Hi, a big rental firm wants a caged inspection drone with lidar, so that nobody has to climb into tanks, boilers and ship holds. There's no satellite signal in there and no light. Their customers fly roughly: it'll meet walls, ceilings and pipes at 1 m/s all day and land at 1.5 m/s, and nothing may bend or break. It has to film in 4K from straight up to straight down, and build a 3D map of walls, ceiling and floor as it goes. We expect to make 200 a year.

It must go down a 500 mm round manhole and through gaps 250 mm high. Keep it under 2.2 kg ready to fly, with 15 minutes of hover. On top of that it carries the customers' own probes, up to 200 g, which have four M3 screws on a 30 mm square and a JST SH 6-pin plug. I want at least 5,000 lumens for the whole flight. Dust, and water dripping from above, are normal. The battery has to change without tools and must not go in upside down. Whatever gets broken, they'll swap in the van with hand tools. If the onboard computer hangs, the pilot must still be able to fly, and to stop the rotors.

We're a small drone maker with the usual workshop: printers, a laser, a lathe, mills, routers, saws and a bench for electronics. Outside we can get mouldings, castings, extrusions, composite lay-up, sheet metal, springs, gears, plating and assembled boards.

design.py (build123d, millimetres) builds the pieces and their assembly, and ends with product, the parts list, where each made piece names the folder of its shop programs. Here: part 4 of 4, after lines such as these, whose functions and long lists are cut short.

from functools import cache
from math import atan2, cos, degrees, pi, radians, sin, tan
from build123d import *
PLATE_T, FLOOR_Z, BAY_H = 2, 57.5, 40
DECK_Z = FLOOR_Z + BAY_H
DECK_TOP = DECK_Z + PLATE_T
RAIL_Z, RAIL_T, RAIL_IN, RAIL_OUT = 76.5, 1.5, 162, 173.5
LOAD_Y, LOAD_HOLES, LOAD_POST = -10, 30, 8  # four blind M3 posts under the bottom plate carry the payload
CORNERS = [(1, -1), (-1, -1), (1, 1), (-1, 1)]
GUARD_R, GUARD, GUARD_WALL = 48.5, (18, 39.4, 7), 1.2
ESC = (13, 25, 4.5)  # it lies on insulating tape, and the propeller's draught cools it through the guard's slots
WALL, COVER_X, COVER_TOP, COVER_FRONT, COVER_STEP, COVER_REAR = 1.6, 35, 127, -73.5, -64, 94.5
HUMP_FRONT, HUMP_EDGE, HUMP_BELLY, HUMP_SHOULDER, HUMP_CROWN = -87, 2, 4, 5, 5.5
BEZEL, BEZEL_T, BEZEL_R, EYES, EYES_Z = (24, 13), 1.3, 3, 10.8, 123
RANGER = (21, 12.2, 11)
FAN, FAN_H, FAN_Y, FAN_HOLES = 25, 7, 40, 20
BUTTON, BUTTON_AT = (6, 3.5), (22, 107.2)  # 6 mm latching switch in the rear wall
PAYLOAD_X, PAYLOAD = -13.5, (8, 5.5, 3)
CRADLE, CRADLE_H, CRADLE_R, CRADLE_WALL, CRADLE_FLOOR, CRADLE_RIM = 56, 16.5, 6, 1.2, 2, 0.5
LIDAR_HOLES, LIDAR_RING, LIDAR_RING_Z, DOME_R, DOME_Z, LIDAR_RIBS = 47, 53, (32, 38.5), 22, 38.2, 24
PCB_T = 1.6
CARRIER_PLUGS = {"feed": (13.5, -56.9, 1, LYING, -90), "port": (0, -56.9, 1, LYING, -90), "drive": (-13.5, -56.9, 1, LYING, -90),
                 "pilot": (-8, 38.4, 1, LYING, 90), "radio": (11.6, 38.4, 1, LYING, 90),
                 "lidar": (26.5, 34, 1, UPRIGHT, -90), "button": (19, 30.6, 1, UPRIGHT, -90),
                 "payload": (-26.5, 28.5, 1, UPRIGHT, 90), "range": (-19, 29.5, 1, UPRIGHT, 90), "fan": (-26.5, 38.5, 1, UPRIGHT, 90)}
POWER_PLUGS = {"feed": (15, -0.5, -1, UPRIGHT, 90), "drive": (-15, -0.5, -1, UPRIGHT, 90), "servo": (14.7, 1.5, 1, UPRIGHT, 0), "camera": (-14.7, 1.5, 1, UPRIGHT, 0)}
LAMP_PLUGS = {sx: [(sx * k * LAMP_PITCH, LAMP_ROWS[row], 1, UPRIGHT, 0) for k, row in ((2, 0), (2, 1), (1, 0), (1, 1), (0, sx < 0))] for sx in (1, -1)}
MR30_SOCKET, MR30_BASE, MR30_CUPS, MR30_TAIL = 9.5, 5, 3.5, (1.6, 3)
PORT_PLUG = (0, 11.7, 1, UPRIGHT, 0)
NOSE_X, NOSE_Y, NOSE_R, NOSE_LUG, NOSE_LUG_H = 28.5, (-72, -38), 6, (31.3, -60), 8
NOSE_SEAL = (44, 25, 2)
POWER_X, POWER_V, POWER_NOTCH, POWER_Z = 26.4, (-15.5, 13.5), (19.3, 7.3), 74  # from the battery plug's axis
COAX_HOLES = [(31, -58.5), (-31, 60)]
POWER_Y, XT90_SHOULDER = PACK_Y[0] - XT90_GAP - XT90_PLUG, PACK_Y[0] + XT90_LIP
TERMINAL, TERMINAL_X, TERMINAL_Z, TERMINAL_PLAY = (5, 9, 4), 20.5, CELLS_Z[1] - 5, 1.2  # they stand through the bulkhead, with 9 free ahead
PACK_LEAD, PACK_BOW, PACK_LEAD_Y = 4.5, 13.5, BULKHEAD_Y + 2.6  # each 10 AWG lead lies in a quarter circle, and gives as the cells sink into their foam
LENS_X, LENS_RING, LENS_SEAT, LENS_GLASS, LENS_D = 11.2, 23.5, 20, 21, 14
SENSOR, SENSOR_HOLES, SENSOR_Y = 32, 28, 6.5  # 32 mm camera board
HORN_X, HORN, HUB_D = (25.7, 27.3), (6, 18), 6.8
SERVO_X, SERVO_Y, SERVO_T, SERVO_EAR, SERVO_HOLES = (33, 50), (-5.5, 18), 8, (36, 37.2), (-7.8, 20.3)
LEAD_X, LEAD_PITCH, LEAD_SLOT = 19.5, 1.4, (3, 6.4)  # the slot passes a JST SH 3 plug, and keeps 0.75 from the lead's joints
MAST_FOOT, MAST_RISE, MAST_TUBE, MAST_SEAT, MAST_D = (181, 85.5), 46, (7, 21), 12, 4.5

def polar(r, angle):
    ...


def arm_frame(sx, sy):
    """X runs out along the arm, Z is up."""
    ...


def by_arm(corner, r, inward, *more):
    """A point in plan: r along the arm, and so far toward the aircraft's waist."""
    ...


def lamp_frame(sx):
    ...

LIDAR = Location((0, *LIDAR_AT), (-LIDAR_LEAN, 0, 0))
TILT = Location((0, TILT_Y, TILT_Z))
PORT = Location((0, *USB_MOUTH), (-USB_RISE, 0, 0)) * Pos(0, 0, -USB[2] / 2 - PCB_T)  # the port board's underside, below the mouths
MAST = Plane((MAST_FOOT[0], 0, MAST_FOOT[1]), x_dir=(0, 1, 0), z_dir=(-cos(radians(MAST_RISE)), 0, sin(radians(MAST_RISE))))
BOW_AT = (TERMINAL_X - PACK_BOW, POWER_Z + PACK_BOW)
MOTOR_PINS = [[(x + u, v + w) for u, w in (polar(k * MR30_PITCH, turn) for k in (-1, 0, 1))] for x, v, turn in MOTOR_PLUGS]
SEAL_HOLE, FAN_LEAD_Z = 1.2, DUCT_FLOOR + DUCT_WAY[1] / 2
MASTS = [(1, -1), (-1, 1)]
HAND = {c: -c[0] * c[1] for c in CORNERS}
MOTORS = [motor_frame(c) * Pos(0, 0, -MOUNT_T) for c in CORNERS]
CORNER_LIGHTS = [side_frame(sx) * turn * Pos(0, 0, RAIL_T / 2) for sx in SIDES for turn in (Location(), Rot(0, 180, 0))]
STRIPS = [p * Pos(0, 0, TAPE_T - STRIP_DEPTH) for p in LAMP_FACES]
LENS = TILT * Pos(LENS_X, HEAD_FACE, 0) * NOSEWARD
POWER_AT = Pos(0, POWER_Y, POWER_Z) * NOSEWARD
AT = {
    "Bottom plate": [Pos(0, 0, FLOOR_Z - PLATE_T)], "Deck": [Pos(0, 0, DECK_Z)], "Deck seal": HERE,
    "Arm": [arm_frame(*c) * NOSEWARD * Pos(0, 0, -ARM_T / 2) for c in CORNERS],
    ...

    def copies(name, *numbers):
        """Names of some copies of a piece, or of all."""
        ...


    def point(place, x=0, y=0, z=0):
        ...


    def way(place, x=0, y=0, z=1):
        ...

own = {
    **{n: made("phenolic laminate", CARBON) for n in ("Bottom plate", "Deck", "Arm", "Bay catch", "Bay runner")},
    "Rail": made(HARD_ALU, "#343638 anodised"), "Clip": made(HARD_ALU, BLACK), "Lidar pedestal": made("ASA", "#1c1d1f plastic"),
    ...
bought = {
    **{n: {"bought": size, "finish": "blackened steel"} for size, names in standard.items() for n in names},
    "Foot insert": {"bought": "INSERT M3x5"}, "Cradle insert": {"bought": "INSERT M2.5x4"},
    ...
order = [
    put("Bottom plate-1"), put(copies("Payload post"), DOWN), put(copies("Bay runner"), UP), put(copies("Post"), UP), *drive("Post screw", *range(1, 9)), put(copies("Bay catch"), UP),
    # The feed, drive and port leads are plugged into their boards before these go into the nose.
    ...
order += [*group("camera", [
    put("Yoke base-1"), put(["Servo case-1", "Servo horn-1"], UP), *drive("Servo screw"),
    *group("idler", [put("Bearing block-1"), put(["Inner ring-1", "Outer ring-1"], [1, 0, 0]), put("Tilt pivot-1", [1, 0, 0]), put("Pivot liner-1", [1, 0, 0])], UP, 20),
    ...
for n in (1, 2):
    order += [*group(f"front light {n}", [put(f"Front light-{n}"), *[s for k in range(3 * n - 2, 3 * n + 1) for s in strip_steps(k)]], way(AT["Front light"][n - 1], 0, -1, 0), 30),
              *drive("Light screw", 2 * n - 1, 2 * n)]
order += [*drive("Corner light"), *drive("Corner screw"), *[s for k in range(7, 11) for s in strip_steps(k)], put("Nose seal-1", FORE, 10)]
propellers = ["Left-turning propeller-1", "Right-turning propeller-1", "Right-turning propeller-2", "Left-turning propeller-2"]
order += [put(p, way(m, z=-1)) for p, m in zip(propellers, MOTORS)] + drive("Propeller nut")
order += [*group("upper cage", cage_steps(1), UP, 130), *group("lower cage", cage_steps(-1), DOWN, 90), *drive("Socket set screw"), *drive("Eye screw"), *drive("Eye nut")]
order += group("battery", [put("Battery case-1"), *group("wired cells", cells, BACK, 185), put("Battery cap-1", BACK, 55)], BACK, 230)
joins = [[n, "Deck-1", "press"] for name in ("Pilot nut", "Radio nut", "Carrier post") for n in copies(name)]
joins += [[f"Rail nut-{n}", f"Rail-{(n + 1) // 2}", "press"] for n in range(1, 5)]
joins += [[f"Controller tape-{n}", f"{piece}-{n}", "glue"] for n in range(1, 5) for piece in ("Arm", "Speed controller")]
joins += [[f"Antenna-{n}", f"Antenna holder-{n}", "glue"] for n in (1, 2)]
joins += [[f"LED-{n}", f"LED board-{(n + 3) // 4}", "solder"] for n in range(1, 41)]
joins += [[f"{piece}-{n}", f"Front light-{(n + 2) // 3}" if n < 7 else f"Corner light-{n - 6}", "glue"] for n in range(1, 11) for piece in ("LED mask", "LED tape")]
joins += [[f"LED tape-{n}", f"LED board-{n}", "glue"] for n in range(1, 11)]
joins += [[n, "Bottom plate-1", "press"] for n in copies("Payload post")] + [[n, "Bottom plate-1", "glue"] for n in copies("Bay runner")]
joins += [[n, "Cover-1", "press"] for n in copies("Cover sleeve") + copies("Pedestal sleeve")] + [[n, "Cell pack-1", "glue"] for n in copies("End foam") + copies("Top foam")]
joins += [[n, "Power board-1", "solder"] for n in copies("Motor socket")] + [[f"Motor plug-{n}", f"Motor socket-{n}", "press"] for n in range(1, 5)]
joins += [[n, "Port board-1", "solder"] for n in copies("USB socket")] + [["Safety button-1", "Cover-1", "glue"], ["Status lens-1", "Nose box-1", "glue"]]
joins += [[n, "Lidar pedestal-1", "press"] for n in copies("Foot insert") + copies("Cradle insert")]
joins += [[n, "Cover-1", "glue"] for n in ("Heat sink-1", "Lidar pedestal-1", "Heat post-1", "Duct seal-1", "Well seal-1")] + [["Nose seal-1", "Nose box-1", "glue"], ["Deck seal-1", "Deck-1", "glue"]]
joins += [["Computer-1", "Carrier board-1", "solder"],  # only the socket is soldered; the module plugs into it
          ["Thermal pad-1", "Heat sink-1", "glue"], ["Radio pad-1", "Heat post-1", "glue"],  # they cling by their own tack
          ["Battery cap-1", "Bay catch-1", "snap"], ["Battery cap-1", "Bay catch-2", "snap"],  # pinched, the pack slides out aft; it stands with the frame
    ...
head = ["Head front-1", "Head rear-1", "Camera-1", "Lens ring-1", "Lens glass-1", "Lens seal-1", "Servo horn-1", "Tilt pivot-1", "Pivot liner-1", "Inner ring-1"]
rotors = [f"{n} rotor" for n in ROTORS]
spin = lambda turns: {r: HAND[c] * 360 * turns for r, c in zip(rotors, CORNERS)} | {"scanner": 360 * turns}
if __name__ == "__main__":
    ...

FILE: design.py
    def lead(d, points, finish="black rubber", on_head=0):
        """A cable through points; the first few may ride on the camera head."""
        points = [Vector(p) for p in points]
        chords = [(b - a) / (b - a).length ** 2 for a, b in zip(points, points[1:])]
        ways = [(a + b).normalized() for a, b in zip(chords[:1] + chords, chords + chords[-1:])]
        return {"d": d, "finish": finish, "through": [["head" if k < on_head else "frame", [round(v, 2) for v in p], [round(v, 3) for v in w]]
                                                       for k, (p, w) in enumerate(zip(points, ways))]}

    def on(place, *points):
        return [point(place, *p) for p in points]

    def mouth(board, plug):
        """The first two points of a lead that leaves a socket."""
        x, y, side, lying, turn = plug
        face = board * Location((x, y, PCB_T * (side > 0)), (0, 0, turn))
        return on(face, (1, 0, side * 2.2), (3, 0, side * 2.2)) if lying else on(face, (0, 0, side * 3), (0, 0, side * 5.5))

    def carrier(name):
        return mouth(AT["Carrier board"][0], CARRIER_PLUGS[name])

    def power(name):
        return mouth(POWER_AT, POWER_PLUGS[name])

    def through_seal(plug):
        """From a socket on the power board's front, straight out through the nose's seal."""
        return mouth(POWER_AT, plug) + [(plug[0], NOSE_Y[0] - NOSE_SEAL[2] - 0.3, POWER_Z + plug[1])]

    def beside_arm(corner, *points):
        """Points given as: along the arm, toward the waist from its middle, height."""
        return [(*by_arm(corner, r, inward), z) for r, inward, z in points]

    def pack_lead(sx, colour):
        """From the side of a cup, round the bow, to the underside of a terminal."""
        bow = [polar(PACK_BOW, angle) for angle in (-84, -56, -28)] + [(PACK_BOW, TERMINAL_Z - BOW_AT[1])]
        return lead(PACK_LEAD, [(sx * (BOW_AT[0] + u), PACK_LEAD_Y, BOW_AT[1] + v) for u, v in bow], colour)

    def controller_leads(corner, pins):
        """Plus, minus and throttle, soldered at right angles into the cups of the controller's plug."""
        (sx, sy), leads, y = corner, [], POWER_Y + MR30_SOCKET + MR30_BASE + MR30_CUPS / 2
        for k, ((x, v), d) in enumerate(zip(sorted((abs(x), v) for x, v in pins), (2, 2, 1))):
            z = POWER_Z + v
            if sy < 0:
                run = [(x + 1.3, y, z), (26, y + 0.6, z), (30, y + 1.4, z), (33.4, y + 0.4, z)]
            else:  # over the deck, and down through the notch in its edge
                lane, high, z = 22.6 + 2.2 * k, DECK_TOP + 1.3 + 2.1 * k, 78 + 2.2 * k
                run = [(x, y, POWER_Z + v + 1.3), (x, y, 91), (x + 1, y + 2.5, 97.5), (x + 4, y + 10, 101.2), (lane - 3 + k, -24, 101), (lane, -12, 101), (lane, 6, 101), (29 + k, 19, high),
                       (31.6, 27, high), (31.6, 34 + 1.3 * k, high - 2.6 - 0.7 * k), (31.6, 36.3 + 2 * k, 92), (31.8, 38.5 + 1.5 * k, z + 5), (33, 44.5, z + 0.6)]
            leads += [lead(d, [(sx * a, b, c) for a, b, c in run] + beside_arm(corner, (39.5, 3.4, z), (GUARD_R - ESC[0] / 2, 3.4, z)))]
        return leads

    def phase_leads(corner, motor):
        root = HAND[corner]
        return [lead(1.4, beside_arm(corner, (GUARD_R + ESC[0] / 2, 3.4, 68 + 1.6 * k), (58.5, 3.4, 68 + 1.6 * k), (62.5 + k, 3.2 + k, 65.5 + k))
                     + on(motor, (root * (13.2 - 0.8 * k), -2.5 - 2.2 * k, 3.5), (root * (11.8 - 0.8 * k), -2.5 - 2.2 * k, -0.4))) for k in range(3)]

    def light_leads(sx):
        """A flat lead of three cores from each LED board; they run side by side under the rail, and part at the front light."""
        leads = []
        trunk = [(24, -80, 68), (36, -80.5, 71.5), (48, -83, 73.4), (60, -97, 73.4), (66.5, -113, 73.4), (67.5, -132, 73.4), (75, -147, 73.4)]
        for k, plug in enumerate(LAMP_PLUGS[sx]):
            (u, v), x, start = polar(1, 72 * k), LEAD_X, through_seal(plug)
            points = start + [(plug[0] + sx * 3.5, -78 - k / 2, start[0][2] + 0.3)]
            points += [(sx * (a + 0.7 * u), b + 0.7 * u, c + v) for a, b, c in trunk[:-1 if k < 3 and sx < 0 else None]]
            if k < 3:
                strip, inside = STRIPS[k + 3 * (sx < 0)], [[(12.6, -4.8), (11.6, -1.5), (11.6, 3), (10.2, 6.7)], [(12, -5.7), (9, -2.2), (5.8, -0.2)], [(13, -6), (10.3, -6.9)]][k]
                points += on(lamp_frame(sx), *[(0, 25 + k, -6.6), (x - 5.5, 24 + k, -6.6)] * (sx > 0), (x, 17, -6.6), *[(x, y, z) for y, z in inside])
            else:
                n = k - 3 + 2 * (sx < 0)  # along the rail's inner edge; two of the four channels lie at their light's far end
                strip, run = STRIPS[6 + n], [(-6, 13), (x - 7, 14), (x - 1, 11.5)] if n in (0, 3) else [(x - 1, 22), (x, 16)]
                points += [(sx * 100, u - 151, 73.4 + v), (sx * 110, -147, RAIL_Z if k == 3 else 73.8)]
                points += on(CORNER_LIGHTS[n], *[(a, b, 1.2) for a, b in run], (x, 7, 1.1), (x, 3.2, 1.1), (x, 0.7, 2.4))
            leads += [lead(0.8, points + on(strip, (LEAD_X, 0, 0)))]
        return leads

    def coax(corner, hole, start):
        x, y = hole
        down = [(x, y, DECK_TOP + 1), (x, y, DECK_Z - 1)]
        along = beside_arm(corner, (41, -5.5, 91), (48, -2.9, 88), (57, -2.8, 85.5), (66, -2.8, 84), (73, -1.4, 82.8), (82, 0, 81.7), (90, 0, 81.7), (138, 0, 81.7), (146, 0, 81.8), (156, 0, 83.9), (162, 0, 87), (167, 0, 88))
        return lead(1.1, start + down + along + on(arm_frame(*corner) * Location(MAST), (0, 2.6, MAST_SEAT - 2.2), (0, 0.3, MAST_SEAT)))

    def to_nose(name):
        """From the yoke's cross bar down to a socket in the nose's front."""
        x = POWER_PLUGS[name][0]
        return on(TILT, (0.8 * x, 38, -3), (0.3 * x, 41.5, -3), (0.2 * x, 48, -3)) + [(0.45 * x, -87, 82.5), (0.9 * x, -80, 76.5)] + through_seal(POWER_PLUGS[name])[::-1]

    def to_carrier(name):
        """From the power board's rear, up through the deck's window and round the carrier's front edge."""
        x = CARRIER_PLUGS[name][0]
        return power(name) + [(1.1 * x, -54, 78), (1.1 * x, -54.5, 87), (x, -60, 97), (x, -66, 106), (x, -67, 111.5), (x, -63.5, 115)] + carrier(name)[::-1]

    def hairpin(x, turn, z, back):
        """Slack for lifting the cover: forward beside the computer, and back in another lane."""
        return [(x, 24, z), (x, turn + 14, z), (x, turn + 4, z), ((x + back) / 2, turn, z), (back, turn + 4, z), (back, turn + 14, z)]

    # Supply rails
    #   Battery, 23.1 V, 29 A in hover and 78 A in bursts: pack with its 80 A fuse, two 10 AWG leads, XT90, power board. Pulling the pack isolates everything.
    #     Four speed controllers (35 A), each by an MR30 plug with two 18 AWG leads and a throttle lead; from each, three phase leads to its motor (18 A peak).
    #     Ten LED boards, five behind each 3 A fuse, each by a lead with plus, minus and a dimming line from the flight controller. Each has its own 0.55 A driver,
    #       which a thermistor turns down smoothly as the light warms: 10,000 lm cold, and about 5,500 lm at 70 C for a whole flight.
    #     Carrier board, behind a 3 A fuse (feed lead); through it the flight controller, which has its own regulator (pilot lead).
    #   5 V, 3 A, from the carrier board: the computer alone. A supervisor starts it, and level shifters match its 1.8 V lines.
    #   5 V, 2.5 A, from the carrier board: tilt servo with its own driver and angle sensor, and camera (feed and drive leads, then their own; the camera's passes
    #     the hollow pivot), range finder, fan (it runs while the pack is in), and behind a 0.5 A fuse each the host USB socket (port lead) and the payload socket.
    #   12 V, 2 A, from the carrier board: lidar with its scan motor (lidar lead, with Ethernet), radio (radio lead; a coaxial lead to each antenna),
    #     and the payload socket behind a 0.75 A fuse.
    #   Control: the radio's SBUS line and the range finder go straight to the flight controller, so the pilot flies on if the computer hangs.
    #   Stop: the four throttle lines pass AND gates on the carrier board, which have their own 3.3 V from the battery. The latching safety button, a broken
    #     button lead or the radio's stop output shuts the gates without any program, and the controllers stop. The status lamp is lit while the gates are open.
    # Leads outside the body are bonded to rail, arm or post with silicone every 30 mm, and potted in the lights' slots; a payload's lead runs down the nose's front
    cables = [
        pack_lead(-1, "#8a1414 rubber"), pack_lead(1, "black rubber"),
        *[c for corner, pins, motor in zip(CORNERS, MOTOR_PINS, MOTORS) for c in controller_leads(corner, pins) + phase_leads(corner, motor)], *light_leads(1), *light_leads(-1),
        # flat leads, by their thickness
        lead(1.1, to_carrier("feed")), lead(0.8, to_carrier("drive")),
        lead(0.8, mouth(PORT, PORT_PLUG) + [(0, -63.3, 100), (0, -66, 107), (0, -66.5, 112), (0, -63.3, 115)] + carrier("port")[::-1]),
        lead(1, [(0, 17.5, 105.8), (0, 20.5, 105.8), (-6, 33, 106.3), (-8, 43, 107.3), (-8, 48, 111.3), (-8, 45, 115)] + carrier("pilot")[::-1]),
        lead(1, [(11.6, 60, 104.2), (11.6, 56.5, 104.4), (11.6, 51, 107), (11.6, 48.8, 111.5), (11.6, 45.3, 115)] + carrier("radio")[::-1]),
        lead(0.8, [(PAYLOAD_X, -70, 101.1), (PAYLOAD_X - 0.8, -68, 101.3), (-20, -65.5, 105), (-23, -64, 113), (-24, -59, 120), (-25, -45, 120.7), (-25.5, 0, 120.7), (-26.3, 16, 120.9),
                   (-26.5, 25.5, 122.4), (-26.5, 28.2, 120.6)] + carrier("payload")[::-1]),
        lead(1, [(0, HUMP_FRONT + BEZEL_T + RANGER[1], 121.5), (0, -71, 121.5), (6, -64, 121.5), (18, -60, 121.5), (21, -53, 121.3), (14, -47, 121), (-8, -42, 120.8), (-18, -32, 120.8),
                 (-19, 0, 120.8), (-19, 16, 120.9), (-19, 26.3, 122.6), (-19, 29.2, 120.6)] + carrier("range")[::-1]),
        lead(1, on(LIDAR, (0, 0, CRADLE_FLOOR), (0, 0, -4), (1.5, 0, -8.5)) + [(7, 57.3, 122.3), (13, 57, 121.2), (19.2, 56.8, 121), (21, 54.4, 121), (21, 52, 121), (21.5, 42, 121.5)]
             + hairpin(20, -6, 120.4, 27.5) + [(26.8, 24, 122), (26.5, 30.8, 122.6), (26.5, 33.7, 120.6)] + carrier("lidar")[::-1]),
        lead(1, [(-5.3, FAN_Y, COVER_TOP), (-5.8, FAN_Y, 124.4), (-9, FAN_Y, FAN_LEAD_Z), (-12.5, FAN_Y, FAN_LEAD_Z), (-15, FAN_Y, FAN_LEAD_Z), (-20.5, 38, 122), (-22.5, 32, 122)]
             + hairpin(-21.5, 6, 120.4, -28.5)[1:-1] + [(-29, 24, 122), (-27.5, 35, 122.8), (-26.6, 38.2, 120.6)] + carrier("fan")[::-1]),
        lead(1, on(AT["Safety button"][0], (0, 0, -BUTTON[1]), (0, 0, -8)) + [(24, 74, 107), (22, 60, 107), (19, 51.5, 107.4), (18.5, 46.5, 112), (18, 45, 119), (17, 39, 122.8), (16.5, 28, 122.5)]
             + hairpin(16.5, 8, 120.4, 23.5)[1:-1] + [(22.5, 21, 122), (19.8, 27.5, 122.6), (19.1, 30.3, 120.6)] + carrier("button")[::-1]),
        lead(0.8, on(TILT, (LENS_X - SENSOR / 2, SENSOR_Y - 0.5, 0), (-13, 3, 0), (-21, 0, 0), (-HORN_X[0], 0, 0), (-38, 0, 0), (-43.5, 2.5, -0.5), (-45.5, 9, -1.5),
                     (-45.5, 28, -2.5), (-42.5, 35, -3), (-35, 38, -3)) + to_nose("camera"), on_head=4),
        lead(1, on(TILT, (47.5, SERVO_Y[1], -2), (47.5, 27, -2), (44, 35, -3), (36, 38, -3)) + to_nose("servo")),
        coax(MASTS[0], COAX_HOLES[0], [(19.5, 66, 104.6), (22, 66, 104.8), (28, 63.5, 105), (30.5, 55, 106), (31, 35, 107.5), (31, 0, 106), (31, -45, 104.7), (31, -53.5, 104.5)]),
        coax(MASTS[1], COAX_HOLES[1], [(-19.5, 66, 104.6), (-22, 66, 104.8), (-28.5, 62.5, 104.5)]),
    ]

    product = {
        "name": "Caged lidar inspection quadcopter",
        "yearly": 200,
        "pieces": {**{n: {"folder": n.lower().replace(" ", "_"), **v} for n, v in own.items()}, **bought},
        "bodies": {"frame": ["Bottom plate-1"], "head": head + copies("Head screw") + copies("Camera screw"), "scanner": ["Lidar scanner-1"],
                   **{r: [f"Motor rotor-{n}", p, f"Propeller nut-{n}"] for n, (r, p) in enumerate(zip(rotors, propellers), 1)}},
        "joins": joins,
        "joints": [*[{"name": r, "type": "hinge", "on": "frame", "moves": r, "at": point(m, z=-8), "axis": way(m)} for r, m in zip(rotors, MOTORS)],
                   {"name": "camera tilt", "type": "hinge", "on": "frame", "moves": "head", "at": point(TILT), "axis": [1, 0, 0], "range": [-90, 90]},
                   {"name": "scanner", "type": "hinge", "on": "frame", "moves": "scanner", "at": point(LIDAR, z=LIDAR_RING_Z[0] - 4), "axis": way(LIDAR)}],
        "drives": [*[{"joint": r, "by": [f"Motor stator-{n}", f"Motor rotor-{n}"], "rated": 0.09, "peak": 0.11, "speed": 174000} for n, r in enumerate(rotors, 1)],
                   {"joint": "camera tilt", "by": ["Servo case-1", "Servo horn-1"], "rated": 0.08, "peak": 0.25, "speed": 90},
                   {"joint": "scanner", "by": ["Lidar body-1", "Lidar scanner-1"], "rated": 0.002, "peak": 0.005, "speed": 66000}],
        "tools": [{"on": "Lens glass-1", "at": point(LENS, z=4.6), "payload_kg": 0}, {"on": "Bottom plate-1", "at": [0, LOAD_Y, FLOOR_Z - LOAD_POST], "payload_kg": 0.2}],
        "balances": True,
        "cables": cables,
        "order": order,
        "show": [{"move": spin(2), "seconds": 1.2, "steady": True}, {"light": True, "move": {**spin(5), "camera tilt": -90}, "seconds": 1.5, "steady": True},
                 {"move": {**spin(10), "camera tilt": 90}, "seconds": 2.5, "steady": True}, {"move": {**spin(13), "camera tilt": 0}, "seconds": 1.5, "steady": True}],
        "spec": {"size": [352, 365, 220], "grams": 2000, "volts": 23.1, "watts": 675, "run_hours": 0.22,
                 "loads": [{"on": f"Motor stator-{n}", "newtons": 10, "way": way(m), "at": point(m)} for n, m in enumerate(MOTORS, 1)]},
    }
